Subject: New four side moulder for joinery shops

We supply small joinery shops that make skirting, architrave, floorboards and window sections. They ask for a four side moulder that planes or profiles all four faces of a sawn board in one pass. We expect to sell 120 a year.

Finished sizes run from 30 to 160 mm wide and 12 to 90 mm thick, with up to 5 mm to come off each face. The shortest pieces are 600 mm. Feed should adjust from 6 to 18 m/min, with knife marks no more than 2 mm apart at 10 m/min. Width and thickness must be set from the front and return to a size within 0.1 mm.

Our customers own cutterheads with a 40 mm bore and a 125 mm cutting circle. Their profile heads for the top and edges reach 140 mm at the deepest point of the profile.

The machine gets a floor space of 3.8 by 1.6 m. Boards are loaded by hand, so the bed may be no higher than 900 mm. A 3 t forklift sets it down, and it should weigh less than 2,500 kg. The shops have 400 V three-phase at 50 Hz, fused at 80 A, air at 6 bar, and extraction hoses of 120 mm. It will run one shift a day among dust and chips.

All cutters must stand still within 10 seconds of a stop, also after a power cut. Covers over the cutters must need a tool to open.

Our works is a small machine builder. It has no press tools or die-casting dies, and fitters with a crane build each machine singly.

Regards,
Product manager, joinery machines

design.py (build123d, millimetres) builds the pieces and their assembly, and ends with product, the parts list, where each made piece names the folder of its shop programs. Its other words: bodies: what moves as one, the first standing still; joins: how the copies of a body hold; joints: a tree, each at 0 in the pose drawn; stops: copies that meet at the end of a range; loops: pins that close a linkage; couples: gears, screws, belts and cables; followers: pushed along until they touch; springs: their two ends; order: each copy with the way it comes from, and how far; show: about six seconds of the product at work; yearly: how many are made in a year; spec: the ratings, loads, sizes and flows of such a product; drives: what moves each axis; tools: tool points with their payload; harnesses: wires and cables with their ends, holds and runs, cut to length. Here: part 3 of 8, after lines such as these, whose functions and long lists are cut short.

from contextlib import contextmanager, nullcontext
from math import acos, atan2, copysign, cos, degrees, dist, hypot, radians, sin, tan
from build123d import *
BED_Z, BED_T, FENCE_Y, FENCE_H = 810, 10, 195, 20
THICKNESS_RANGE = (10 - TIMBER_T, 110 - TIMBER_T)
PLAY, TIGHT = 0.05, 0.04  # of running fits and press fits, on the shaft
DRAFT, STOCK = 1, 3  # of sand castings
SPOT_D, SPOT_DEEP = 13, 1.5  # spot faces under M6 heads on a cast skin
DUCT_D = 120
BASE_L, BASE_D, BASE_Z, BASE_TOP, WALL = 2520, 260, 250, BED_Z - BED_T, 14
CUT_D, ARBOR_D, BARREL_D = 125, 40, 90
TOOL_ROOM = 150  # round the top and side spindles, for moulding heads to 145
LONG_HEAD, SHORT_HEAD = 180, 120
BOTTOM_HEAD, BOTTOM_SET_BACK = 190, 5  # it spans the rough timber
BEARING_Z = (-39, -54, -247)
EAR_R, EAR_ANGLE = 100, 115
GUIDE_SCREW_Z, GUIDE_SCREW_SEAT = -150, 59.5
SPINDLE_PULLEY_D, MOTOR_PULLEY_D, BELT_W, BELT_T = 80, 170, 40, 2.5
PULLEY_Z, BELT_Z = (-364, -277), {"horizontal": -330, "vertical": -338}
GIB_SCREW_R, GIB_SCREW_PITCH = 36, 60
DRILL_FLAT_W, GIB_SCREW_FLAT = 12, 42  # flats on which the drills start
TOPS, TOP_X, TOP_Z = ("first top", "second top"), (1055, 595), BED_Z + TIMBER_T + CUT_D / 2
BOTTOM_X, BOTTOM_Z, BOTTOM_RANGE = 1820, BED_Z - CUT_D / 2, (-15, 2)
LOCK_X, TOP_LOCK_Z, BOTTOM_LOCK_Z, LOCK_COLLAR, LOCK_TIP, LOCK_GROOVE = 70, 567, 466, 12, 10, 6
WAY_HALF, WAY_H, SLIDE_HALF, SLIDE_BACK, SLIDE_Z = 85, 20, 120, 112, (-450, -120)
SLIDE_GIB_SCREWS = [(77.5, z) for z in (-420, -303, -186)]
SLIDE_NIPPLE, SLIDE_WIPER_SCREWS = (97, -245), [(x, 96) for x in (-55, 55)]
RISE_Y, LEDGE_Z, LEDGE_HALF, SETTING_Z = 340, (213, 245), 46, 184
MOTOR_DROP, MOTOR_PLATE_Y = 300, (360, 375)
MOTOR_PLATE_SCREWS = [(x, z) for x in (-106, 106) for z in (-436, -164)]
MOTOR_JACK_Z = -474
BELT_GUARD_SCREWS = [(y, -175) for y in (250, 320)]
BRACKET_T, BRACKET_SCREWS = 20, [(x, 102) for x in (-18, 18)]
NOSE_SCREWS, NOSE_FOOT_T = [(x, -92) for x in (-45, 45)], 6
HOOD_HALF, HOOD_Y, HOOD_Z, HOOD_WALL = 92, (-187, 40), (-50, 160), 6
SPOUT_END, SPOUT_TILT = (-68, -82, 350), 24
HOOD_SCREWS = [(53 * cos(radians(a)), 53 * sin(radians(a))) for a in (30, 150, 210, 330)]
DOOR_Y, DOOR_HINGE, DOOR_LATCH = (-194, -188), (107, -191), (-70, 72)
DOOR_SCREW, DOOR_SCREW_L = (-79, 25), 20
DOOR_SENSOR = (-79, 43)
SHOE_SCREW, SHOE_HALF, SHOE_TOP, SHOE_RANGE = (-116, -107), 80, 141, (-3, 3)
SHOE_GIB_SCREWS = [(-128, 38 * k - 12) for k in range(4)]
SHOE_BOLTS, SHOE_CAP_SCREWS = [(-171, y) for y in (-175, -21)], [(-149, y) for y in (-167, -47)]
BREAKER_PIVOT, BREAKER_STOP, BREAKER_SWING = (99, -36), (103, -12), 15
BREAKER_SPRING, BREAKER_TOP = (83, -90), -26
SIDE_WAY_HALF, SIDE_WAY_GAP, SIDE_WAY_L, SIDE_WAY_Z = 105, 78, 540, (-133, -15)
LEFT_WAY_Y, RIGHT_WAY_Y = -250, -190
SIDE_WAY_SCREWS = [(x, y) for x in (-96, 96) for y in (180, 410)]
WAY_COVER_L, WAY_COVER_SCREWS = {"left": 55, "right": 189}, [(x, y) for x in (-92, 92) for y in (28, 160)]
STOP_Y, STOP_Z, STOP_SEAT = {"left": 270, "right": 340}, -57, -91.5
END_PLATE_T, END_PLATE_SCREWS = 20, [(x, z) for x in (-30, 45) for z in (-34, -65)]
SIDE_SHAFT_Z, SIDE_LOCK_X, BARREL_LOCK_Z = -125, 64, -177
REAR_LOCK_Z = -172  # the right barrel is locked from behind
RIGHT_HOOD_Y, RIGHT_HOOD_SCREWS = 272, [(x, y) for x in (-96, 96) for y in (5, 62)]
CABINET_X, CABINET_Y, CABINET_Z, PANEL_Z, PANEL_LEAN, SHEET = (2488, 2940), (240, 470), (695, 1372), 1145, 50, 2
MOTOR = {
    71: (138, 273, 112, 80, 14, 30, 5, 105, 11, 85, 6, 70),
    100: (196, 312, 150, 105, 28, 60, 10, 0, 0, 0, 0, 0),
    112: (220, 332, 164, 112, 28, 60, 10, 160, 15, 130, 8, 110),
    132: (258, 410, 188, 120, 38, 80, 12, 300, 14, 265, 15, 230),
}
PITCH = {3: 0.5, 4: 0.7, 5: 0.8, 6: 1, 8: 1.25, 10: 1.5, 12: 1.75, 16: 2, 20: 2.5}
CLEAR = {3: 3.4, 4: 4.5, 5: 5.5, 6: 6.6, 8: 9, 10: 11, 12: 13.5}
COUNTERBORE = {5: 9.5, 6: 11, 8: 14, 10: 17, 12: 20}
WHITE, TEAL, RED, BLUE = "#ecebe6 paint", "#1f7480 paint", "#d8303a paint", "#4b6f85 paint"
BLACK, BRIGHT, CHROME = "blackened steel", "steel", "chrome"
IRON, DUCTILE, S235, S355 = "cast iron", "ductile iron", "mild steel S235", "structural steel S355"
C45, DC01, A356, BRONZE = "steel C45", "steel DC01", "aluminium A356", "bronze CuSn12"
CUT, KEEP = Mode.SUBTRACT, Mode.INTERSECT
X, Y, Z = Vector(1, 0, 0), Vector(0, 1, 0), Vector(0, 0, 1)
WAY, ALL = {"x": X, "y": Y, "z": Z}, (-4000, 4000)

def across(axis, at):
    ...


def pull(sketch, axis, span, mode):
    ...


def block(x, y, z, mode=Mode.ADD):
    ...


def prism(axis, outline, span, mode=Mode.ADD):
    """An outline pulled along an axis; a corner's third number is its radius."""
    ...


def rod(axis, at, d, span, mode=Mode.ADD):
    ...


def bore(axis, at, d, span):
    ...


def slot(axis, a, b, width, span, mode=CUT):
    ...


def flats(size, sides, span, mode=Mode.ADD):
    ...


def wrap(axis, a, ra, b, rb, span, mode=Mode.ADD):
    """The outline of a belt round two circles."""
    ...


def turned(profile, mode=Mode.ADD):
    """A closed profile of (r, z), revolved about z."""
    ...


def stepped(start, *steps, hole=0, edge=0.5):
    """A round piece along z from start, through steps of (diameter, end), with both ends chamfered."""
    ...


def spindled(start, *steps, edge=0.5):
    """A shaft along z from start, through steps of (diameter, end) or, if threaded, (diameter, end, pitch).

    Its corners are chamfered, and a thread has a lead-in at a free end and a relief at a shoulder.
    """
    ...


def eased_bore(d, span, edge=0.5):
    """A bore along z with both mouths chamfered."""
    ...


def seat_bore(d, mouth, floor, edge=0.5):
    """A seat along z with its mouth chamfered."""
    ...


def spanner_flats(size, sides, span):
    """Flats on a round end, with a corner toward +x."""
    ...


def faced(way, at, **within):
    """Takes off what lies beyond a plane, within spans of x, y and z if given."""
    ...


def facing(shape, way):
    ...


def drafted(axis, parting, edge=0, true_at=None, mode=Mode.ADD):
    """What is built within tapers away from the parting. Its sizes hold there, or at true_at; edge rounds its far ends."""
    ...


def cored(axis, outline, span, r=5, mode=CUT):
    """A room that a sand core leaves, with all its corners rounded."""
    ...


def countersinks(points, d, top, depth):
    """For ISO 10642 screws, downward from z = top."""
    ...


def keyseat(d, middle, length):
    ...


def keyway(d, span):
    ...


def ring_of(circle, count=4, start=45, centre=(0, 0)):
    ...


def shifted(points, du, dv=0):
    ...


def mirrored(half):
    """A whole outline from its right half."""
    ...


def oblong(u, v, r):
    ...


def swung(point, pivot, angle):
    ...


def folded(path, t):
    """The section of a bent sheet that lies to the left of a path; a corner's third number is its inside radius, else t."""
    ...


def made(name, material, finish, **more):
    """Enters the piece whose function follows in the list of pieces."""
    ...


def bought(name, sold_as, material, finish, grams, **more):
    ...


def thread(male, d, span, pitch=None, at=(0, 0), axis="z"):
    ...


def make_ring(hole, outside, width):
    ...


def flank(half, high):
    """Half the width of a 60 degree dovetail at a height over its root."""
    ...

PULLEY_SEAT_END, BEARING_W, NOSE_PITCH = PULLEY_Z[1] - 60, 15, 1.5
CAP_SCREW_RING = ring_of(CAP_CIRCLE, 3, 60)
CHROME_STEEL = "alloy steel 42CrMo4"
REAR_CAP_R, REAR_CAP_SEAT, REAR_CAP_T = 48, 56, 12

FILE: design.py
REAR_CAP_PARTING = -REAR_CAP_T - 2


def rear_cap_casting():
    with BuildPart() as casting:
        with drafted("z", REAR_CAP_PARTING):
            wrap("z", (0, 0), REAR_CAP_R, (EAR_R, 0), 14, (REAR_CAP_PARTING, 2))
        with drafted("z", REAR_CAP_PARTING, 2):
            rod("z", (EAR_R, 0), 26, (0, 12))
        with drafted("z", 2, mode=CUT):
            rod("z", (0, 0), 32, (REAR_CAP_PARTING, 2))
    return casting.part


@made("Rear cap", DUCTILE, "black paint", threads=[thread(False, 12, (-REAR_CAP_T, 12), at=(EAR_R, 0))])
def make_rear_cap():
    """Its ear is the nut of the axial screw."""
    with BuildPart() as cap:
        add(rear_cap_casting())
        faced(-Z, -REAR_CAP_T)
        faced(Z, 0, x=(-REAR_CAP_SEAT, REAR_CAP_SEAT))
        bore("z", (0, 0), 37.6, (-REAR_CAP_T, 0))
        bore("z", (EAR_R, 0), 12, (-REAR_CAP_T, 12))
        bore("z", CAP_SCREW_RING, CLEAR[5], (-REAR_CAP_T, 0))
        bore("z", CAP_SCREW_RING, COUNTERBORE[5], (-REAR_CAP_T, 5 - REAR_CAP_T))
    return cap.part


@made("Bearing sleeve", C45, BRIGHT)
def make_bearing_sleeve():
    length = BEARING_Z[1] - BEARING_Z[2] - BEARING_W
    with BuildPart() as sleeve:
        stepped(0, (48, length))
        eased_bore(40 + PLAY, (0, length))
    return sleeve.part


@bought("Bearing lock nut", "precision lock nut M40 x 1.5, 58 x 14, radial screws", "steel", BLACK, 143, threads=[thread(False, 40, (0, 14), 1.5)])
def make_bearing_lock_nut():
    with BuildPart() as nut:
        stepped(0, (58, 13), (48, 14), hole=40, edge=0.3)
        with PolarLocations(29, 4):
            Box(5, 6, 40, mode=CUT)
    return nut.part


def crowned(d, z0, z1):
    """A flat belt's rim: straight in the middle, falling to both edges."""
    return [(d / 2 - 0.4, z0), (d / 2, z0 + 8), (d / 2, z1 - 8), (d / 2 - 0.4, z1)]


@made("Spindle pulley", C45, BRIGHT)
def make_spindle_pulley():
    width = PULLEY_Z[1] - PULLEY_Z[0]
    with BuildPart() as pulley:
        turned([(0, -width), *crowned(SPINDLE_PULLEY_D, -width, 0), (0, 0)])
        seat_bore(56, -width, -60)
        eased_bore(30, (-60, 0))
        keyway(30, (-60, 0))
    return pulley.part


PULLEY_RIM = {132: (20, 70), 112: (13, 58)}


def motor_pulley_casting(frame):
    d, length = MOTOR[frame][4:6]
    (low, high), web = PULLEY_RIM[frame], sum(PULLEY_RIM[frame]) / 2
    with BuildPart() as casting:
        with drafted("z", web):
            rod("z", (0, 0), MOTOR_PULLEY_D + 2 * STOCK, (low - STOCK, high + STOCK))
            bore("z", (0, 0), MOTOR_PULLEY_D - 18, (low - STOCK, web - 6))
            bore("z", (0, 0), MOTOR_PULLEY_D - 18, (web + 6, high + STOCK))
            rod("z", (0, 0), d + 28, (-STOCK, length + 1 + STOCK))
        fillet([line for line in casting.edges().filter_by(GeomType.CIRCLE) if abs(abs(line.center().Z - web) - 6) < 0.01], 4)
    return casting.part


def motor_pulley(frame):
    """z = 0 at the motor shaft's shoulder."""
    d, length = MOTOR[frame][4:6]
    low, high = PULLEY_RIM[frame]
    with BuildPart() as pulley:
        add(motor_pulley_casting(frame))
        turned([(0, 0), (d / 2 + 2.9, 0), (d / 2 + 2.9, 4.5), (50, 4.5), (50, low), *crowned(MOTOR_PULLEY_D, low, high), (50, high), (50, length + 1), (0, length + 1)], KEEP)
        eased_bore(d, (0, length + 1))
        keyway(d, (0, length + 1))
    return pulley.part


@made("Large motor pulley", IRON, BLACK)
def make_large_motor_pulley():
    return motor_pulley(132)


@made("Side motor pulley", IRON, BLACK)
def make_side_motor_pulley():
    return motor_pulley(112)


def end_washer(d, screw):
    with BuildPart() as washer:
        stepped(0, (d, 6), hole=CLEAR[screw])
    return washer.part


@made("Small end washer", C45, BLACK)
def make_small_end_washer():
    return end_washer(42, 10)


@made("Large end washer", C45, BLACK)
def make_large_end_washer():
    return end_washer(54, 12)


def make_flat_belt(centres):
    with BuildPart() as belt:
        for grow, mode in ((BELT_T, Mode.ADD), (0, CUT)):
            wrap("z", (0, 0), SPINDLE_PULLEY_D / 2 + grow, (centres, 0), MOTOR_PULLEY_D / 2 + grow, (-BELT_W / 2, BELT_W / 2), mode)
    return belt.part


for _name, _length in (("Horizontal belt", 990), ("Left belt", 1235), ("Right belt", 815)):  # each is stretched by 1 %
    bought(_name, f"endless flat belt 40 x 2.5 x {_length}", "rubber NBR", "#4c9a78 rubber", _length / 8)


def gib_screw_z(length):
    return range((GIB_SCREW_PITCH + length % GIB_SCREW_PITCH) // 2, length, GIB_SCREW_PITCH)


POCKET_FLOOR, POCKET_Y, KNIFE_T, GULLET_AT, GULLET_D = 26, (3, 26), 3, (54, 2), 20
KNIFE_FACE, KNIFE_BEVEL = POCKET_Y[1] - KNIFE_T, 40
KNIFE_TIP = (CUT_D**2 / 4 - KNIFE_FACE**2) ** 0.5
WEDGE_ANGLE, WEDGE_TOP, WEDGE_GAP = 14, 44, 0.3  # a gib that creeps outward jams
WEDGE = [(POCKET_FLOOR, POCKET_Y[0] - (WEDGE_TOP - POCKET_FLOOR) * tan(radians(WEDGE_ANGLE))), (WEDGE_TOP, POCKET_Y[0])]
RIB_X, KNIFE_GROOVE_D, KNIFE_GROOVE_Y = 30.5, 4, KNIFE_FACE + 0.8  # the gib's rib keeps the knife from flying out
GIB_RIB = shifted(mirrored([(1.4, 0), (0.6, 0.7)]), RIB_X, KNIFE_FACE)
KNIFE_GIB = [*shifted(WEDGE, 0, WEDGE_GAP), (WEDGE_TOP, 15), (54, KNIFE_FACE - 1), (54, KNIFE_FACE), *GIB_RIB, (POCKET_FLOOR, KNIFE_FACE)]


def cutterhead(length):
    """Four pockets; it cuts when it turns left-handed about z."""
    with BuildPart() as head:
        stepped(0, (CUT_D - 5, length), edge=1)
        eased_bore(ARBOR_D, (0, length), 1)
        with BuildSketch():
            with PolarLocations(0, 4):
                Polygon(*WEDGE, *[(CUT_D / 2, y) for y in POCKET_Y], (POCKET_FLOOR, POCKET_Y[1]), align=None)
                with Locations((GULLET_AT[0] + GULLET_D / 2, GULLET_AT[1])):
                    SlotCenterToCenter(GULLET_D, GULLET_D)
        extrude(amount=length, mode=CUT)
        for axis, side, way in (("y", 1, 1), ("y", -1, -1), ("x", 1, -1), ("x", -1, 1)):  # gib screws
            places = [(side * GIB_SCREW_R, z) for z in gib_screw_z(length)]
            bore(axis, places, 8, sorted((way * 3, -way * 17)))
            bore(axis, places, 10, sorted((-way * 17, -way * 60)))
            for u, z in places:
                slot(axis, (u, z), (side * CUT_D / 2, z), DRILL_FLAT_W, sorted((-way * GIB_SCREW_FLAT, -way * 60)))
    return head.part


def knife(length):
    back = POCKET_Y[1]
    with BuildPart() as blade:
        prism("z", [(POCKET_FLOOR, KNIFE_FACE), (KNIFE_TIP, KNIFE_FACE), (KNIFE_TIP - KNIFE_T / tan(radians(KNIFE_BEVEL)), back), (POCKET_FLOOR, back)], (0, length))
        bore("z", (RIB_X, KNIFE_GROOVE_Y - KNIFE_GROOVE_D / 2), KNIFE_GROOVE_D, (0, length))
    return blade.part


def knife_gib(length):
    with BuildPart() as gib:
        prism("z", KNIFE_GIB, (0, length))
        bore("y", [(GIB_SCREW_R, z) for z in gib_screw_z(length)], 8.1, (WEDGE[0][1], POCKET_Y[0]))  # seats of the gib screws
    return gib.part


@made("Long cutterhead", C45, BRIGHT)
def make_long_cutterhead():
    return cutterhead(LONG_HEAD)


@made("Bottom cutterhead", C45, BRIGHT)
def make_bottom_cutterhead():
    return cutterhead(BOTTOM_HEAD)


@made("Short cutterhead", C45, BRIGHT)
def make_short_cutterhead():
    return cutterhead(SHORT_HEAD)


@made("Long knife", "high-speed steel M2", BRIGHT)
def make_long_knife():
    return knife(LONG_HEAD)


@made("Bottom knife", "high-speed steel M2", BRIGHT)
def make_bottom_knife():
    return knife(BOTTOM_HEAD)


@made("Short knife", "high-speed steel M2", BRIGHT)
def make_short_knife():
    return knife(SHORT_HEAD)


@made("Long knife gib", C45, BLACK)
def make_long_knife_gib():
    return knife_gib(LONG_HEAD)


@made("Bottom knife gib", C45, BLACK)
def make_bottom_knife_gib():
    return knife_gib(BOTTOM_HEAD)


@made("Short knife gib", C45, BLACK)
def make_short_knife_gib():
    return knife_gib(SHORT_HEAD)


@made("Tool spacer", C45, BRIGHT)
def make_tool_spacer():
    with BuildPart() as spacer:
        stepped(0, (60, 10))
        eased_bore(ARBOR_D, (0, 10))
    return spacer.part


def tool_nut(left_hand=False):
    """A groove round its collar marks a left-hand thread."""
    mark = [(58, 2), (56, 4)] if left_hand else []
    with BuildPart() as nut:
        spindled(0, *mark, (58, 6), (52, 20))
        spanner_flats(46, 6, (6, 20))
        bore("z", (0, 0), 30, (0, 20))
    return nut.part


@made("Tool nut", C45, BLACK, threads=[thread(False, 30, (0, 20), NOSE_PITCH)])
def make_tool_nut():
    return tool_nut()


@made("Left-hand tool nut", C45, BLACK, threads=[thread(False, 30, (0, 20), NOSE_PITCH)])
def make_left_hand_tool_nut():
    return tool_nut(left_hand=True)


LOCK_PAD_HOLE = 10.2


@made("Lock pad", "brass C360", "brass")
def make_lock_pad():
    with BuildPart() as pad:
        stepped(0, (10, 5))
    return pad.part


SQUARE, SQUARE_D = 12, 16  # for the crank
AXIAL_END_PLAY = 0.25  # between a screw's head and its collar; the barrel's lock holds the setting
SHORT_AXIAL_PIN = -26 - AXIAL_END_PLAY  # of the set collars
LONG_AXIAL_PINS = {name: z + PLAY - AXIAL_END_PLAY for name, z in (("left", -108), ("right", -64))}


def axial_screw(length, thread_end, axis, *pins):
    with BuildPart() as screw:
        spindled(-length, (12, thread_end, PITCH[12]), (12 - PLAY, 0), (22, 4), (SQUARE_D, 20))
        spanner_flats(SQUARE, 4, (6, 20))
        bore(axis, [(0, z) for z in pins], 4, (-6, 6))
    return screw.part


@made("Short axial screw", C45, BLACK, threads=[thread(True, 12, (-35, -100))])
def make_short_axial_screw():
    return axial_screw(100, -35, "x", SHORT_AXIAL_PIN)


@made("Long axial screw", C45, BLACK, threads=[thread(True, 12, (-190, -268))])
def make_long_axial_screw():
    with BuildPart() as screw:
        add(axial_screw(268, -190, "y", *LONG_AXIAL_PINS.values()))
        keyseat(12, -80, 20)
    return screw.part


AXIAL_COLLAR_FLATS = 22


@made("Axial collar", C45, BLACK)
def make_axial_collar():
    """A spanner on it sets the right spindle's height from behind the machine."""
    with BuildPart() as collar:
        flats(AXIAL_COLLAR_FLATS, 6, (-16, 6))
        bore("z", (0, 0), 12, (-16, 6))
        bore("y", (0, 0), 4, (-14, 14))
    return collar.part


# ---------------------------------------------------------------- Horizontal units, but for counters and levers

WAY_Y = BASE_D - FENCE_Y
SLIDE_FRONT, SLIDE_SOLE, SLIDE_WALL, CHEEK_TOP = WAY_Y + 5, WAY_Y + WAY_H, 12, -150
GIB_T, FLANK_END, SLIDE_ROOF, SLIDE_TOP = 8, -151, -131, 68
SLIDE_FLANKS = (-WAY_HALF - GIB_T - 1, WAY_HALF + PLAY)
HOUSING_Y, HOUSING_D, HOUSING_LAND, BARREL_LOCK_Y, AXIAL_LUG_Y = (SLIDE_FRONT, 245), 122, 60, 100, (207, 227)
CROSS_WALL_Y, CHEEK_WINDOW = (214, 230), ((130, 200), (-390, -190))
WALL_HOLES = [(x, z) for x in (-102, 102) for z in (-105, -40)]  # to lift the slide and to bolt it to the mill
FLOOR_HOLES = [(x, y) for x in (-85, 85) for y in (132, 320)]
GUARD_Y, GUARD_HEM = (231, 398), -128
GUARD_ARCH = [(SLIDE_HALF + SHEET, 20), (74, 68)]


def slide_pattern():
    low, front, back = SLIDE_Z[0] - STOCK - 2, SLIDE_FRONT - STOCK - 2, MOTOR_PLATE_Y[0] + STOCK + 2
    with BuildPart() as pattern:
        with drafted("x", 0, 2.5):
            prism("x", [(front, low), (SLIDE_BACK - 5, low), (SLIDE_BACK + 10, SLIDE_Z[0]), (back, SLIDE_Z[0]), (back, CHEEK_TOP), (SLIDE_BACK, CHEEK_TOP), (SLIDE_BACK, SLIDE_Z[1]),
                        (front, SLIDE_Z[1])], (-SLIDE_HALF, SLIDE_HALF))
        with drafted("x", 0):
            prism("y", mirrored([(SLIDE_HALF - 15, SLIDE_Z[1] - 5), (52, -70, 30), (52, 0)]), (front, 94))  # neck
            prism("y", mirrored([(SLIDE_HALF, CHEEK_TOP - 10), (SLIDE_HALF, 18), (66, SLIDE_TOP + STOCK + 1)]), CROSS_WALL_Y)
            block((-30, 30), (SLIDE_BACK - 10, RISE_Y - FENCE_Y + 30), (low + 1, low + 12))  # seat of the nut
        with drafted("x", 0):
            rod("y", (0, 0), HOUSING_D, (front, HOUSING_Y[1] + STOCK + 1))
        with drafted("x", 0):
            rod("z", (0, BARREL_LOCK_Y), 28, (50, SLIDE_TOP))
            rod("x", (-GUIDE_SCREW_Z, 0), 26, (50, GUIDE_SCREW_SEAT + STOCK))
            prism("y", [(-40, -30), (-40, 30), (-EAR_R - 17, 16, 14), (-EAR_R - 17, -16, 14)], (AXIAL_LUG_Y[0] - STOCK - 1, CROSS_WALL_Y[1] - 6))  # lug of the axial screw
    return pattern.part


def slide_casting():
    """The rise screw stands in its front room and the belt runs in its rear room."""
    low, inside = SLIDE_Z[0], (SLIDE_WALL - SLIDE_HALF, SLIDE_HALF - SLIDE_WALL)
    with BuildPart() as casting:
        add(slide_pattern())
        for room in ((SLIDE_BACK + 1, CROSS_WALL_Y[0] + 3), (CROSS_WALL_Y[1] - 3, MOTOR_PLATE_Y[0] + 30)):
            cored("x", oblong(room, (low + 10, CHEEK_TOP + 15), 10), inside)
        prism("x", oblong(*CHEEK_WINDOW, 30), (-SLIDE_HALF, SLIDE_HALF), CUT)
        faced(-Y, SLIDE_FRONT - STOCK + 0.5)
        block((SLIDE_FLANKS[0] + 1, WAY_HALF - 1), (WAY_Y, SLIDE_SOLE - STOCK), (low - 10, SLIDE_ROOF - 4), CUT)
        bore("y", (0, 0), BARREL_D - 7, (0, HOUSING_Y[1] + 10))
        bore("y", (0, 0), BARREL_D + 4, (HOUSING_Y[0] + HOUSING_LAND, HOUSING_Y[1] - HOUSING_LAND))
        prism("z", mirrored([(45, SLIDE_BACK), (30, RISE_Y - FENCE_Y + 30, 20)]), (low + 5, low + 40))  # lug of the nut
        for x, z in MOTOR_PLATE_SCREWS:
            prism("y", oblong((x - 12, x + 12), (z - 11, z + 11), 6), (MOTOR_PLATE_Y[0] - 30, MOTOR_PLATE_Y[0] + 2))
    return casting.part


@made("Slide", IRON, WHITE, threads=[thread(False, 8, (-SLIDE_HALF, -104), at=p, axis="x") for p in SLIDE_GIB_SCREWS])
def make_slide():
    low, (left, right) = SLIDE_Z[0], SLIDE_FLANKS
    tips = (-flank(-left, WAY_H), flank(right, WAY_H))
    with BuildPart() as slide:
        add(slide_casting())
        block(ALL, (SLIDE_FRONT, MOTOR_PLATE_Y[0]), (low, ALL[1]), KEEP)
        faced(Z, SLIDE_TOP, y=(AXIAL_LUG_Y[0], HOUSING_Y[1]))
        faced(Y, HOUSING_Y[1], z=(-HOUSING_D, HOUSING_D))
        prism("z", [(right, WAY_Y), (tips[1], SLIDE_SOLE), (tips[0], SLIDE_SOLE), (left, WAY_Y)], (low, FLANK_END), CUT)
        prism("y", oblong((tips[0] - 1, tips[1] + 1), (FLANK_END - 11, SLIDE_ROOF), 11), (WAY_Y, SLIDE_SOLE), CUT)
        for lock, travel in ((TOP_LOCK_Z - TOP_Z, THICKNESS_RANGE), (BOTTOM_LOCK_Z - BOTTOM_Z, BOTTOM_RANGE)):  # grooves for the lock's tip
            slot("y", (LOCK_X, lock - travel[0] + 2), (LOCK_X, lock - travel[1] - 2), LOCK_TIP, (WAY_Y, SLIDE_SOLE + LOCK_GROOVE))
        bore("x", SLIDE_GIB_SCREWS, 8, (-SLIDE_HALF, -WAY_HALF))
        bore("z", SLIDE_WIPER_SCREWS, 5, (low, low + 12))
        bore("z", (0, RISE_Y - FENCE_Y), 36, (low, low + 40))

        # grease runs from the nipple to a groove across the sole
        bore("x", SLIDE_NIPPLE, 6, (SLIDE_HALF - 10, SLIDE_HALF))
        bore("x", SLIDE_NIPPLE, 5, (WAY_HALF - 3, SLIDE_HALF))
        bore("y", (WAY_HALF, SLIDE_NIPPLE[1]), 4, (SLIDE_SOLE, SLIDE_NIPPLE[0]))
        slot("y", (-WAY_HALF - 6, SLIDE_NIPPLE[1]), (WAY_HALF, SLIDE_NIPPLE[1]), 5, (SLIDE_SOLE, SLIDE_SOLE + 1))

        bore("y", (0, 0), BARREL_D, HOUSING_Y)
        bore("y", (-EAR_R, 0), 12, AXIAL_LUG_Y)
        for span in ((HOUSING_Y[0], AXIAL_LUG_Y[0]), (AXIAL_LUG_Y[1], HOUSING_Y[1])):
            bore("y", (-EAR_R, 0), 26, span)
        bore("z", (0, BARREL_LOCK_Y), LOCK_PAD_HOLE, (0, 48))
        bore("z", (0, BARREL_LOCK_Y), 12, (48, SLIDE_TOP))
        bore("x", (-GUIDE_SCREW_Z, 0), 8, (0, GUIDE_SCREW_SEAT))
        bore("x", (-GUIDE_SCREW_Z, 0), 16, (GUIDE_SCREW_SEAT, HOUSING_D))
        bore("y", HOOD_SCREWS, 8, (HOUSING_Y[0], HOUSING_Y[0] + 20))
        bore("y", MOTOR_PLATE_SCREWS, 10, (MOTOR_PLATE_Y[0] - 21, MOTOR_PLATE_Y[0]))
        bore("x", BELT_GUARD_SCREWS, 6, (-SLIDE_HALF, SLIDE_HALF))
        bore("y", WALL_HOLES, 8, ALL)
        bore("z", FLOOR_HOLES, 8, (low, low + SLIDE_WALL))
    return slide.part


SLIDE_GIB = [(-flank(WAY_HALF + PLAY + t, y - WAY_Y), y) for t, y in ((0, SLIDE_FRONT), (0, SLIDE_SOLE), (GIB_T, SLIDE_SOLE), (GIB_T, SLIDE_FRONT))]
GIB_SEAT_X = -96


@made("Slide gib", C45, BRIGHT)
def make_slide_gib():
    with BuildPart() as gib:
        prism("z", SLIDE_GIB, (SLIDE_Z[0], FLANK_END - 11))
        bore("x", SLIDE_GIB_SCREWS, 8.1, (-SLIDE_HALF, GIB_SEAT_X))  # seats of the gib screws
    return gib.part


WIPER_T = 5


@made("Slide wiper", "rubber PU", "#c9a227 rubber")
def make_slide_wiper():
    with BuildPart() as wiper:
        prism("z", mirrored([(flank(WAY_HALF, WAY_H), SLIDE_SOLE), (flank(WAY_HALF, SLIDE_FRONT - WAY_Y), SLIDE_FRONT), (112, SLIDE_FRONT, 3), (112, 104, 3)]), (-WIPER_T, 0))
        bore("z", SLIDE_WIPER_SCREWS, CLEAR[5], (-WIPER_T, 0))
    return wiper.part


RISE_LEAD, SLIDE_NUT_Z = 4, (-10, 40)


@made("Slide nut", BRONZE, "bronze", threads=[thread(False, 20, SLIDE_NUT_Z, RISE_LEAD)])
def make_slide_nut():
    with BuildPart() as nut:
        spindled(SLIDE_NUT_Z[0], (50, 0), (36 + TIGHT, SLIDE_NUT_Z[1]))
        bore("z", (0, 0), 20, SLIDE_NUT_Z)  # Tr20x4
    return nut.part


RISE_NUT_Z, RISE_TAIL, RISE_TIP, RISE_PIN_D = -92.5, -110, 14, 6
# The slide's nut runs between a shoulder and a cross pin of its screw
RISE_STOPS = {
    kind: [z + SLIDE_Z[0] - LEDGE_Z[1] + face + end for face, end in zip(SLIDE_NUT_Z, travel)]
    for kind, z, travel in (("Top", TOP_Z, THICKNESS_RANGE), ("Bottom", BOTTOM_Z, BOTTOM_RANGE))
}


def rise_screw(low, high):
    """z = 0 on the base's ledge."""
    with BuildPart() as screw:
        spindled(RISE_TAIL, (12, RISE_NUT_Z + 1.5, PITCH[12]), (13.98, -29.5), (20 - PLAY, 10), (34, 18), (28, low), (20, high + RISE_TIP, RISE_LEAD))
        keyseat(14, SETTING_Z - LEDGE_Z[1], 40)
        bore("x", (0, high + RISE_PIN_D / 2), RISE_PIN_D, (-10, 10))
    return screw.part


def rise_threads(low, high):
    return [thread(True, 20, (low + 2 * RISE_LEAD, high + RISE_TIP), RISE_LEAD), thread(True, 12, (RISE_NUT_Z - 2, RISE_TAIL))]


@made("Top rise screw", C45, BRIGHT, threads=rise_threads(*RISE_STOPS["Top"]))
def make_top_rise_screw():
    return rise_screw(*RISE_STOPS["Top"])


@made("Bottom rise screw", C45, BRIGHT, threads=rise_threads(*RISE_STOPS["Bottom"]))
def make_bottom_rise_screw():
    return rise_screw(*RISE_STOPS["Bottom"])


def setting_shaft(front):
    """z = 0 where the counter seats; the crank's square points to +z."""
    worm = front - RISE_Y
    with BuildPart() as shaft:
        spindled(worm - 38, (10.98, worm + 40), (20 - PLAY, 46), (SQUARE_D, 70))
        spanner_flats(SQUARE, 4, (48, 70))
        keyseat(11, worm, 25)
    return shaft.part


@made("Top setting shaft", C45, BLACK)
def make_top_setting_shaft():
    return setting_shaft(-BRACKET_T)


@made("Bottom setting shaft", C45, BLACK)
def make_bottom_setting_shaft():
    return setting_shaft(0)


@made("Counter bracket", S235, TEAL)
def make_counter_bracket():
    span = (-BRACKET_T, 0)
    with BuildPart() as bracket:
        prism("y", oblong((-34, 34), (-26, 122), 3), span)
        bore("y", (0, 0), 20, span)
        bore("y", (0, 30), 6, (-BRACKET_T, 8 - BRACKET_T))
        bore("y", BRACKET_SCREWS, CLEAR[8], span)
        bore("y", BRACKET_SCREWS, COUNTERBORE[8], (-BRACKET_T, -9))
    return bracket.part


LOCK_THREAD = (BASE_D - WALL - 8, BASE_D + WAY_H - 2)


@made("Slide lock rod", C45, BLACK, threads=[thread(True, 12, LOCK_THREAD)])
def make_slide_lock_rod():
    """z = 0 at the base's front. Its tip jams the slide on the dovetail; left-hand thread."""
    with BuildPart() as bar:
        spindled(-LOCK_COLLAR - 18, (12 - PLAY, -LOCK_COLLAR), (12, LOCK_THREAD[0]), (12, LOCK_THREAD[1], PITCH[12]), (LOCK_TIP - 2 * PLAY, BASE_D + WAY_H + LOCK_GROOVE))
        bore("y", (0, -LOCK_COLLAR - 5), 4, (-6, 6))
    return bar.part


def lever_sleeve(d, length):
    with BuildPart() as sleeve:
        stepped(0, (d, length), hole=12.2)
    return sleeve.part


@made("Short lever sleeve", C45, BLACK)
def make_short_lever_sleeve():
    return lever_sleeve(24, LOCK_COLLAR - 1)


MOTOR_PLATE_SLOTS = [((x, z - 8), (x, z + 8)) for x, z in shifted(MOTOR_PLATE_SCREWS, 0, MOTOR_DROP)]


@made("Motor plate", S235, WHITE)
def make_motor_plate():
    """IEC 132 B5 plate; its slots and the jack on its tab tension the belt."""
    span, jack = (0, MOTOR_PLATE_Y[1] - MOTOR_PLATE_Y[0]), MOTOR_JACK_Z + MOTOR_DROP
    with BuildPart() as plate:
        prism("y", mirrored([(18, jack - 16, 8), (36, -160, 10), (150, -160, 25), (150, 160, 25)]), span)
        bore("y", (0, 0), 230, span)
        bore("y", ring_of(265), 12, span)
        bore("y", (0, jack), JACK_SPIGOT, span)
        for ends in MOTOR_PLATE_SLOTS:
            slot("y", *ends, CLEAR[10], span)
    return plate.part


JACK_SPIGOT, JACK_HEIGHT = 14, 14


@made("Jack post", C45, BLACK)
def make_jack_post():
    with BuildPart() as post:
        spindled(-11, (JACK_SPIGOT + TIGHT, 0), (20, JACK_HEIGHT + 10))
        bore("y", (0, JACK_HEIGHT), 8, (-10, 10))
    return post.part


@made("Belt guard", DC01, WHITE)
def make_belt_guard():
    low, (front, back) = CHEEK_TOP - 40, GUARD_Y
    with BuildPart() as guard:
        prism("y", folded(mirrored([(SLIDE_HALF + SHEET, low), *GUARD_ARCH]), SHEET), GUARD_Y)
        prism("x", [(MOTOR_PLATE_Y[0] - 2, low), (back, low), (back, GUARD_HEM + 3), (back - 3, GUARD_HEM), (MOTOR_PLATE_Y[0] - 2, GUARD_HEM, 2)], ALL, CUT)
        bore("x", BELT_GUARD_SCREWS, CLEAR[6], ALL)
    return guard.part


@made("Belt guard back", DC01, WHITE)
def make_belt_guard_back():
    """Its flange shuts the gap to the motor plate."""
    low, back = GUARD_HEM - SHEET, GUARD_Y[1] + SHEET
    with BuildPart() as sheet:
        prism("x", folded([(MOTOR_PLATE_Y[0], low), (back, low), (back, GUARD_ARCH[1][1])], SHEET), ALL)
        prism("y", mirrored([(SLIDE_HALF + SHEET, low), *[(*p, 2 * SHEET) for p in GUARD_ARCH]]), ALL, KEEP)
    return sheet.part

def nose_cover_casting():
    with BuildPart() as casting:
        with drafted("y", 0, 3):
            prism("x", [(0, -80), (0, 60), (-14, 60), (-52, 38), (-52, -80)], (-70, 70))
            fillet(edges().filter_by(Axis.Y).group_by(Axis.Z)[0], 8)
        with drafted("y", 0):
            prism("y", oblong((-60, 60), (-102, -70), 8), (-NOSE_FOOT_T, 0))
        with drafted("y", 0, 3, mode=CUT):
            prism("x", [(0, -75), (0, 55), (-13, 55), (-47, 35), (-47, -75)], (-65, 65))
            fillet(edges().filter_by(Axis.Y).group_by(Axis.Z)[0], 5)
    return casting.part


@made("Nose cover", A356, RED)
def make_nose_cover():
    with BuildPart() as cover:
        add(nose_cover_casting())
        block((-40, 40), (-2, 0), (40, 70), CUT)  # clears the head at the end of its axial range
        bore("y", NOSE_SCREWS, CLEAR[6], (-NOSE_FOOT_T, 0))
        bore("y", NOSE_SCREWS, SPOT_D, (-NOSE_FOOT_T, SPOT_DEEP - NOSE_FOOT_T))
    return cover.part


# ---------------------------------------------------------------- Top hoods, shoes and chipbreakers

HOOD_PARTING, SPOUT_L = SPOUT_END[1], 58
SPOUT = Plane(SPOUT_END, x_dir=(cos(radians(SPOUT_TILT)), 0, sin(radians(SPOUT_TILT))), z_dir=(-sin(radians(SPOUT_TILT)), 0, cos(radians(SPOUT_TILT))))
HOOD_THROAT, HOOD_FLANGE_Y = (-73, 77), HOUSING_Y[0] - 20
HOOD_SCREW_SEATS = [(0.7 * x, 0.7 * z) for x, z in HOOD_SCREWS]
SHOE_WAY_X, SHOE_WAY_HALF, SHOE_WAY_Z, SHOE_GIB_T = (-138, -118), 48, (-28, 115), 6
BREAKER_LUGS, KNUCKLES, SENSOR_L = [(HOOD_Y[0], HOOD_Y[0] + 10), (0, 10)], (0, 12, 30, 42), 35


def spout(throat, d, mode):
    """From a face at the hood's top to the round outlet."""
    box = throat.bounding_box()
    corners = sorted(degrees(atan2(round(v.Y - HOOD_PARTING, 3) / box.size.Y, (v.X - box.center().X) / box.size.X)) for v in throat.vertices())
    with BuildLine(SPOUT.offset(-SPOUT_L), mode=Mode.PRIVATE) as rim:
        for a, b in zip(corners, [*corners[1:], corners[0] + 360]):
            CenterArc((0, 0), d / 2, a, b - a)
    loft([throat, Face(rim.wire())], ruled=True, mode=mode)
    extrude(Face(rim.wire()), SPOUT_L, dir=SPOUT.z_dir, mode=mode)


def shoe_flank(side, x, grow=0):
    """A point on the front (-1) or rear (1) flank of the shoe holder's dovetail."""
    return x, SHOE_SCREW[1] + side * flank(SHOE_WAY_HALF + grow, SHOE_WAY_X[1] - x)


def top_hood_pattern():
    (low, high), half, (left, right), y = HOOD_Z, HOOD_HALF + 1, HOOD_THROAT, SHOE_SCREW[1]
    with BuildPart() as pattern:
        with drafted("y", HOOD_PARTING):
            prism("y", [(-half, low), (half, low), (half, 118, 10), (right - 3, high + 10), (left - 1, high + 10), (left - 1, 102, 6), (-half, 92, 6)], HOOD_Y)
        faced(Z, high)
        spout(facing(pattern.part, Z)[0], DUCT_D, Mode.ADD)
        with drafted("y", HOOD_Y[1] - HOOD_WALL):
            prism("y", mirrored([(70, low - 6), (70, 70, 60)]), (HOOD_Y[1] - HOOD_WALL, HOUSING_Y[0] + STOCK))  # flange to the slide
        with drafted("y", HOOD_PARTING):
            block((SHOE_WAY_X[0] - STOCK - 1, 6 - half), (y - 63, y + 63), SHOE_WAY_Z)
    return pattern.part


def top_hood_casting():
    (front, back), (low, high), half, wall, (left, right) = HOOD_Y, HOOD_Z, HOOD_HALF, HOOD_WALL, HOOD_THROAT
    inside = (front + wall, back - wall)
    with BuildPart() as casting:
        add(top_hood_pattern())
        prism("y", [(wall - half, low), (half - wall, low), (half - wall, 116, 6), (right - wall + 0.5, high), (left + wall - 0.5, high), (left + wall - 0.5, 98, 6), (wall - half, 88, 4)], inside, CUT)
        with BuildSketch(across("z", high), mode=Mode.PRIVATE) as throat:
            Polygon((right - wall - 1, inside[0]), (right - wall, HOOD_PARTING), (right - wall - 1, inside[1]), (left + wall + 1, inside[1]), (left + wall, HOOD_PARTING), (left + wall + 1, inside[0]), align=None)
        spout(throat.sketch.face(), DUCT_D - 2 * wall, CUT)

        # hollows behind the flange and the dovetail, the sensor's rib, and the chipbreaker's lugs and spring seat
        prism("y", mirrored([(63, low - 10), (63, 63, 55)]), (inside[1], HOOD_FLANGE_Y - 1), CUT)
        bore("y", (0, 0), BARREL_D - 5, (back, HOUSING_Y[0] + STOCK))
        cored("x", oblong((SHOE_SCREW[1] - 53, SHOE_SCREW[1] + 53), (SHOE_WAY_Z[0] + 9, 62), 8), (SHOE_WAY_X[1] + 8, 0), 4)
        prism("y", [(wall - half - 1, DOOR_SCREW[1] - 14), (DOOR_SCREW[0] + 11, DOOR_SCREW[1] - 10, 9), (DOOR_SENSOR[0] + 11, DOOR_SENSOR[1] + 10, 9), (wall - half - 1, DOOR_SENSOR[1] + 14)], inside)
        slot("y", (0, 0), (0, -100), TOOL_ROOM, (front, inside[1]))  # the head passes here
        block((half - wall, half + 2), inside, (low, 0), CUT)
        for span in BREAKER_LUGS:
            prism("y", [(half - wall, low + 2), (112, low + 2, 8), (112, 0), (half - wall, 0)], span)
        block((TOOL_ROOM / 2 + 1, half - 2), (BREAKER_SPRING[1] - 12, BREAKER_SPRING[1] + 12), (0, 8))
        rod("z", BREAKER_SPRING, 8, (-4, 0))

        # hinge knuckles and door stop
        block((half - 3, DOOR_HINGE[0] - 3), (front + 3, front + 14), (0, KNUCKLES[3]))
        wrap("z", DOOR_HINGE, 6, (DOOR_HINGE[0] - 4, front + 8), 6, (0, KNUCKLES[3]))
    return casting.part


@made("Top hood", A356, WHITE, threads=[thread(False, 10, (80, 115), at=SHOE_SCREW)])
def make_top_hood():
    (front, back), (tip, root), y = HOOD_Y, SHOE_WAY_X, SHOE_SCREW[1]
    with BuildPart() as hood:
        add(top_hood_casting())
        faced(Y, HOUSING_Y[0])
        bore("y", (0, 0), BARREL_D + 1, (back, HOUSING_Y[0]))
        bore("y", HOOD_SCREWS, CLEAR[8], (back, HOUSING_Y[0]))
        bore("y", HOOD_SCREW_SEATS, 50, (back, HOOD_FLANGE_Y))
        slot("y", (DOOR_LATCH[0], DOOR_LATCH[1] - 7), (DOOR_LATCH[0], DOOR_LATCH[1] + 7), 11, (front, front + HOOD_WALL))
        bore("y", DOOR_SCREW, 6, (front, front + DOOR_SCREW_L))
        bore("y", DOOR_SENSOR, 12, (front, front + SENSOR_L + 5))  # M12x1 for the door's sensor
        bore("y", DOOR_SENSOR, 11, HOOD_Y)  # its cable leaves at the back

        faced(-X, tip, z=SHOE_WAY_Z)
        for side in (-1, 1):
            prism("z", [shoe_flank(side, root), shoe_flank(side, tip), (tip, y + side * 70), (root, y + side * 70)], SHOE_WAY_Z, CUT)
        bore("z", SHOE_SCREW, 10, (76, SHOE_WAY_Z[1]))

        bore("y", BREAKER_PIVOT, 10, (front, BREAKER_LUGS[1][1]))
        bore("y", BREAKER_STOP, 6, BREAKER_LUGS[0])
        prism("z", [(HOOD_HALF, front - 12), (120, front - 12), (120, front + 16), (DOOR_HINGE[0] - 3, front + 16), (DOOR_HINGE[0] - 3, front + 3), (HOOD_HALF, front + 3)], KNUCKLES[1:3], CUT)
        bore("z", DOOR_HINGE, 6, (0, KNUCKLES[3]))
    return hood.part


@bought("Door sensor", "inductive safety sensor M12 x 35, 4 mm on all metals, 24 V, two safe outputs, cable", "brass", "nickel", 24, threads=[thread(True, 12, (0, -SENSOR_L), 1)])
def make_door_sensor():
    """It senses the shut door"""
    with BuildPart() as sensor:
        stepped(-SENSOR_L - 6, (7, -SENSOR_L), (12, 0))
    return sensor.part


def keyhole(at, span):
    """Passes the bar of a quarter-turn latch."""
    bore("y", at, 8.1, span)
    slot("y", (at[0], at[1] - 10), (at[0], at[1] + 10), 5.5, span)


DOOR_PARTING, DOOR_KNUCKLE = DOOR_HINGE[1], (KNUCKLES[1] + 0.2, KNUCKLES[2] - 0.2)


def hood_door_casting():
    (front, back), strap = DOOR_Y, (DOOR_KNUCKLE[0] - 2, DOOR_KNUCKLE[1] + 2)
    with BuildPart() as casting:
        with drafted("y", DOOR_PARTING):
            prism("y", mirrored([(99, -56, 3), (99, 140, 88)]), DOOR_Y)
            block((90, DOOR_HINGE[0] + 15), DOOR_Y, strap)  # strap and stop tab
            block((90, DOOR_HINGE[0]), (front - 2.5, back), strap)
        with drafted("y", DOOR_PARTING):
            rod("z", DOOR_HINGE, 12, strap)
        with drafted("y", DOOR_PARTING, 7):
            prism("y", mirrored([(63, -55.5, 8), (63, 72, 62)]), (front - 44, front))  # bulge over the tool nut
        with drafted("y", back, 3, mode=CUT):
            prism("y", mirrored([(57, -50, 5), (57, 66, 56)]), (front - 38, back))
    return casting.part


@made("Hood door", A356, RED)
def make_hood_door():
    with BuildPart() as door:
        add(hood_door_casting())
        for span in ((DOOR_KNUCKLE[0] - 16, DOOR_KNUCKLE[0]), (DOOR_KNUCKLE[1], DOOR_KNUCKLE[1] + 16)):
            prism("y", oblong((96, 140), span, 4), (DOOR_Y[0] - 4, DOOR_Y[1] + 4), CUT)  # room for the hood's knuckles
        bore("z", DOOR_HINGE, 6.1, DOOR_KNUCKLE)
        keyhole(DOOR_LATCH, DOOR_Y)
        bore("y", DOOR_SCREW, CLEAR[6], DOOR_Y)
        bore("y", DOOR_SCREW, SPOT_D, (DOOR_Y[0], DOOR_Y[0] + SPOT_DEEP))
    return door.part


def quarter_turn(grip, rosette):
    """z = 0 on the door's face; its bar lies behind the wall, and has ramps that draw the door in."""
    with BuildPart() as latch:
        turned([(0, -grip - 5), (4, -grip - 5), (4, PLAY), (rosette / 2, PLAY), (rosette / 2, 12, 3), (6, 18), (8, 42, 3), (0, 42)])
        prism("x", mirrored([(2.5, -grip - 5), (2.5, -grip - 1.6), (0.8, -grip)]), (-10, 10))
    return latch.part


@bought("Door latch", "quarter-turn latch with knob and spring detent, grip 13", "steel", "black plastic", 35)
def make_door_latch():
    return quarter_turn(13 + PLAY, 22)


HOLDER_X, HOLDER_FOOT, HOLDER_Y = (-160, -120), (-44, -33), (SHOE_SCREW[1] - SHOE_HALF, SHOE_SCREW[1] + SHOE_HALF)
HOLDER_PARTING = HOLDER_X[1] + STOCK


def shoe_holder_pattern():
    low = HOLDER_FOOT[0] - STOCK
    with BuildPart() as pattern:
        with drafted("x", HOLDER_PARTING, 2):
            block((HOLDER_X[0], HOLDER_PARTING), HOLDER_Y, (low, SHOE_TOP + STOCK))
        with drafted("x", HOLDER_PARTING):
            for x, ear in SHOE_BOLTS:
                block((x - 10, HOLDER_PARTING), (ear - 11.5, ear + 11.5), (low, HOLDER_FOOT[1] + 2))
    return pattern.part


def shoe_holder_casting():
    y = SHOE_SCREW[1]
    with BuildPart() as casting:
        add(shoe_holder_pattern())
        block((SHOE_WAY_X[0] + STOCK, HOLDER_PARTING), (y - SHOE_WAY_HALF - 4, y + SHOE_WAY_HALF - 2), ALL, CUT)
    return casting.part


@made("Shoe holder", IRON, WHITE)
def make_shoe_holder():
    tip, root = SHOE_WAY_X
    with BuildPart() as holder:
        add(shoe_holder_casting())
        block((ALL[0], HOLDER_X[1]), ALL, (HOLDER_FOOT[0], SHOE_TOP), KEEP)
        prism("z", [shoe_flank(1, root, PLAY), shoe_flank(1, tip, PLAY), shoe_flank(-1, tip, SHOE_GIB_T + 0.5), shoe_flank(-1, root, SHOE_GIB_T + 0.5)], ALL, CUT)
        bore("z", SHOE_CAP_SCREWS, 8, (SHOE_TOP - 20, SHOE_TOP))
        bore("y", SHOE_GIB_SCREWS, 6, (HOLDER_Y[0], SHOE_SCREW[1]))
        bore("y", SHOE_GIB_SCREWS, 13, (HOLDER_Y[0], HOLDER_Y[0] + 1))
        bore("z", SHOE_BOLTS, CLEAR[8], HOLDER_FOOT)
        bore("z", SHOE_BOLTS, 18, (HOLDER_FOOT[1], 0))
    return holder.part


@made("Shoe cap", S235, WHITE)
def make_shoe_cap():
    with BuildPart() as cap:
        prism("z", oblong((HOLDER_X[0], -102), HOLDER_Y, 2), (0, 12))
        bore("z", SHOE_SCREW, 10.2, (0, 12))
        countersinks(SHOE_CAP_SCREWS, 8, 12, 12)
    return cap.part


SHOE_GIB = [shoe_flank(-1, x, PLAY + t) for x, t in ((HOLDER_X[1], 0), (SHOE_WAY_X[0], 0), (SHOE_WAY_X[0], SHOE_GIB_T), (HOLDER_X[1], SHOE_GIB_T))]
SHOE_GIB_SEAT = SHOE_SCREW[1] - 57


@made("Shoe gib", C45, BRIGHT)
def make_shoe_gib():
    with BuildPart() as gib:
        prism("z", SHOE_GIB, (-26, 116))
        bore("y", SHOE_GIB_SCREWS, 6.1, (HOLDER_Y[0], SHOE_GIB_SEAT))
    return gib.part


SOLE_Z, SHOE_LEAD_IN, SHOE_STEP = -CUT_D / 2, 12, (-102, -54)


@made("Pressure shoe", C45, BLACK)
def make_pressure_shoe():
    top, nose = HOLDER_FOOT[0], SOLE_Z + 14 * tan(radians(SHOE_LEAD_IN))
    with BuildPart() as shoe:
        prism("y", [(-195, SOLE_Z), (-62, SOLE_Z), (-48, nose), (-48, -58), (-52, SHOE_STEP[1]), SHOE_STEP, (SHOE_STEP[0], top - 3), (SHOE_STEP[0] - 3, top), (-192, top), (-195, top - 3)], (-187, -3))
        prism("z", oblong((-220, -170), (-149, -34), 7), (SOLE_Z, top), CUT)  # a feed wheel passes here
        bore("z", SHOE_BOLTS, 8, (SOLE_Z, top))
    return shoe.part


@made("Shoe screw", C45, BLACK, threads=[thread(True, 10, (-52, -9))])
def make_shoe_screw():
    """z = 0 on the collar that the holder hangs on."""
    with BuildPart() as screw:
        spindled(-52, (10, -6, PITCH[10]), (18, 0), (10 - PLAY, 69))
        bore("y", (0, 59), 3, (-5, 5))
    return screw.part


# Springs: wire, outside, active coils, free length, fitted length
SHOE_SPRING, CHIPBREAKER_SPRING = (2.5, 17, 8, 56, 43), (1.8, 12, 12, 56, 44)


def coil_spring(wire, outside, coils, free, fitted):
    return make_ring(outside - 2 * wire, outside, fitted)


@made("Shoe spring", "spring steel", BLACK)
def make_shoe_spring():
    return coil_spring(*SHOE_SPRING)


@made("Chipbreaker", CHROME_STEEL, BLACK)
def make_chipbreaker():
    front = BREAKER_LUGS[0][1] + 1
    with BuildPart() as shoe:
        add(chipbreaker_casting())
        bore("y", BREAKER_PIVOT, 10, (front, 0))
        with BuildSketch(across("y", front)) as groove:
            with BuildLine(mode=Mode.PRIVATE) as arc:
                ThreePointArc(*[swung(BREAKER_STOP, BREAKER_PIVOT, share * BREAKER_SWING) for share in (0, 0.5, 1)])
            SlotArc(arc.edge(), 6.1)
        pull(groove, "y", (front, front + 12), CUT)
        bore("z", BREAKER_SPRING, 14, (-44, BREAKER_TOP))
    return shoe.part


def chipbreaker_casting():
    """It bears on its toe through its whole swing, and lifts 9 mm."""
    front, back = BREAKER_LUGS[0][1] + 1, BREAKER_LUGS[1][0] - 1
    with BuildPart() as casting:
        prism("y", [(62, SOLE_Z), (66, SOLE_Z, 8), (110, -46, 6), (110, BREAKER_TOP, 6), (90, BREAKER_TOP, 2), (86, -42, 1), (72, -42, 3), (62, SOLE_Z + 3)], (front, back))
        prism("y", [(90.5, -33), (110, -33), (110, -3, 3), (90.5, -3, 3)], (front, front + 12))  # tail
    return casting.part


@made("Chipbreaker pin", C45, BRIGHT)
def make_chipbreaker_pin():
    with BuildPart() as pin:
        spindled(0, (10 + TIGHT, 10), (10 - 2 * PLAY, 10 - HOOD_Y[0]))
    return pin.part


@made("Chipbreaker spring", "spring steel", BLACK)
def make_chipbreaker_spring():
    return coil_spring(*CHIPBREAKER_SPRING)


# ---------------------------------------------------------------- Side units

DECK_Y, DECK_Z, CARRIAGE_HALF, CARRIAGE_NOSE, CARRIAGE_LOW = (-150, 125), (-90, -45), 56, -70, -235
SHELF_Z, SHELF_HALF, SHELF_EDGE, FLANK_START = DECK_Z[0], 90, 69, 47
DECK_HALF = SIDE_WAY_GAP - 1
FLANK_TOP = SHELF_Z + (SHELF_HALF - DECK_HALF) * tan(radians(60))
GIB_THIN, GIB_TAPER, GIB_SETBACK, GREASE_AT = 5, 0.01, 8, (62, -80)
WIPER_SCREWS = [(x, GREASE_AT[1]) for x in (-42, 42)]
GREASE_FLATS = (-80, 73)  # floors of the grease pockets in the left and the right flank
STUD_L, STUD_COLLAR, STUD_LEAD, TOE_L = 190, 6, 3, 28


def side_way_casting():
    low, top, front = SIDE_WAY_Z[0] - STOCK, SIDE_WAY_Z[1] + STOCK, -STOCK - 2
    with BuildPart() as casting:
        with drafted("z", top):
            block((-SIDE_WAY_HALF - STOCK - 2, SIDE_WAY_HALF), (front, SIDE_WAY_L), (-50, top))
            block((-SIDE_WAY_HALF - STOCK - 2, SIDE_WAY_HALF), (128, SIDE_WAY_L), (low, top))
            block((5 - SIDE_WAY_HALF, SIDE_WAY_HALF - 5), (front, SIDE_WAY_L), (low, top))  # step under the top rail
            block((-SIDE_WAY_GAP, SHELF_EDGE), (26, SIDE_WAY_L), (low, top), CUT)
            block((-SIDE_WAY_GAP, SHELF_EDGE), (front, 26), (low, -83), CUT)
    return casting.part


@made("Side way", IRON, "#35302e paint")
def make_side_way():
    """y = 0 at its front face. The carriage runs on two shelves, under 60 degree flanks."""
    low, high = SIDE_WAY_Z
    with BuildPart() as way:
        add(side_way_casting())
        block((-SIDE_WAY_HALF, ALL[1]), (0, ALL[1]), SIDE_WAY_Z, KEEP)
        prism("z", oblong((40, SIDE_WAY_GAP), (FLANK_START - 20, SIDE_WAY_L + 20), 11), (SHELF_Z, high), CUT)
        prism("y", mirrored([(SHELF_HALF, SHELF_Z), (DECK_HALF, FLANK_TOP)]), (FLANK_START, SIDE_WAY_L), CUT)
        with Locations(*[(s * (SHELF_HALF - 20), FLANK_START, SHELF_Z) for s in (-1, 1)]):
            Cone(20, 20 + DECK_HALF - SHELF_HALF, FLANK_TOP - SHELF_Z, align=(Align.CENTER, Align.CENTER, Align.MIN), mode=CUT)  # the flanks run out
        prism("y", oblong((40, SIDE_WAY_GAP), (low - 20, SIDE_SHAFT_Z + 18), 7), (0, TOE_L + 0.3), CUT)  # guides the hook's heel
        bore("y", END_PLATE_SCREWS, 10, (0, 26))
        bore("z", SIDE_WAY_SCREWS, CLEAR[8], SIDE_WAY_Z)
        bore("z", SIDE_WAY_SCREWS, COUNTERBORE[8], (high - 14, high))
        bore("z", shifted(RIGHT_HOOD_SCREWS, 0, RIGHT_HOOD_Y - RIGHT_WAY_Y), 6, (high - 17, high))
        bore("z", WAY_COVER_SCREWS, 5, (high - 12, high))
        bore("x", [(y, STOP_Z) for y in STOP_Y.values()], 8, (STOP_SEAT, -SHELF_EDGE))
        bore("x", [(y, STOP_Z) for y in STOP_Y.values()], COUNTERBORE[8], (-SIDE_WAY_HALF, STOP_SEAT))
    return way.part


def way_cover(length):
    with BuildPart() as cover:
        prism("z", oblong((-SIDE_WAY_HALF, SIDE_WAY_HALF), (0, length), 3), (0, SHEET))
        bore("z", WAY_COVER_SCREWS, CLEAR[5], (0, SHEET))
    return cover.part


@made("Left way cover", DC01, BLACK)
def make_left_way_cover():
    return way_cover(WAY_COVER_L["left"])


@made("Right way cover", DC01, BLACK)
def make_right_way_cover():
    return way_cover(WAY_COVER_L["right"])


LOCK_BOSS_Y, EAR_PAD_Z, ARM_PAD_TOP, CARRIAGE_RELIEF = -66, SIDE_SHAFT_Z + 20, -186, (-165, -105)
CARRIAGE_THREADS = [((CARRIAGE_NOSE, -47), SIDE_SHAFT_Z), ((LOCK_BOSS_Y, -48), BARREL_LOCK_Z), ((-LOCK_BOSS_Y, 48), REAR_LOCK_Z)]


def gib_t(y):
    return GIB_THIN + GIB_TAPER * (y - DECK_Y[0])


def gib_screw_at(y):
    """Its head overlaps the gib's end."""
    return SHELF_HALF - 11.5 - round(gib_t(y), 1), SHELF_Z + 10


def carriage_pattern():
    ends, top = (DECK_Y[0] - STOCK - 1, DECK_Y[1] + STOCK + 1), DECK_Z[1] + STOCK + 1
    with BuildPart() as pattern:
        with drafted("x", 0):
            side = [(SHELF_HALF, SHELF_Z - STOCK - 1), (SHELF_HALF, SHELF_Z + 6), (DECK_HALF, FLANK_TOP + 6), (DECK_HALF, top)]
            prism("y", shifted(mirrored(shifted(side, STOCK - GIB_THIN / 2)), -GIB_THIN / 2), ends)
        turned([(0, CARRIAGE_LOW - STOCK - 0.5), (CARRIAGE_HALF - 1, CARRIAGE_LOW - STOCK + 1), (CARRIAGE_HALF - 1, SHELF_Z), (0, SHELF_Z)])
        with drafted("x", 0):
            block((-DECK_HALF + 2, 0), (60, DECK_Y[1] - 4), (EAR_PAD_Z - STOCK - 1, SHELF_Z))  # pad of the worm box
            block((-70, 70), (20, CARRIAGE_HALF + STOCK + 1), (CARRIAGE_LOW - STOCK - 1, -189))  # pad of the motor arm
            rod("y", (0, SIDE_SHAFT_Z), 26, (CARRIAGE_NOSE - STOCK, -45))
            rod("y", (0, BARREL_LOCK_Z), 26, (LOCK_BOSS_Y, -45))
            rod("y", (0, REAR_LOCK_Z), 24, (45, -LOCK_BOSS_Y))
            rod("x", (0, GUIDE_SCREW_Z), 24, (45, GUIDE_SCREW_SEAT + 2))
    return pattern.part


def carriage_casting():
    with BuildPart() as casting:
        add(carriage_pattern())
        bore("z", (0, 0), BARREL_D - 7, ALL)
        bore("z", (0, 0), BARREL_D + 3, CARRIAGE_RELIEF)
    return casting.part
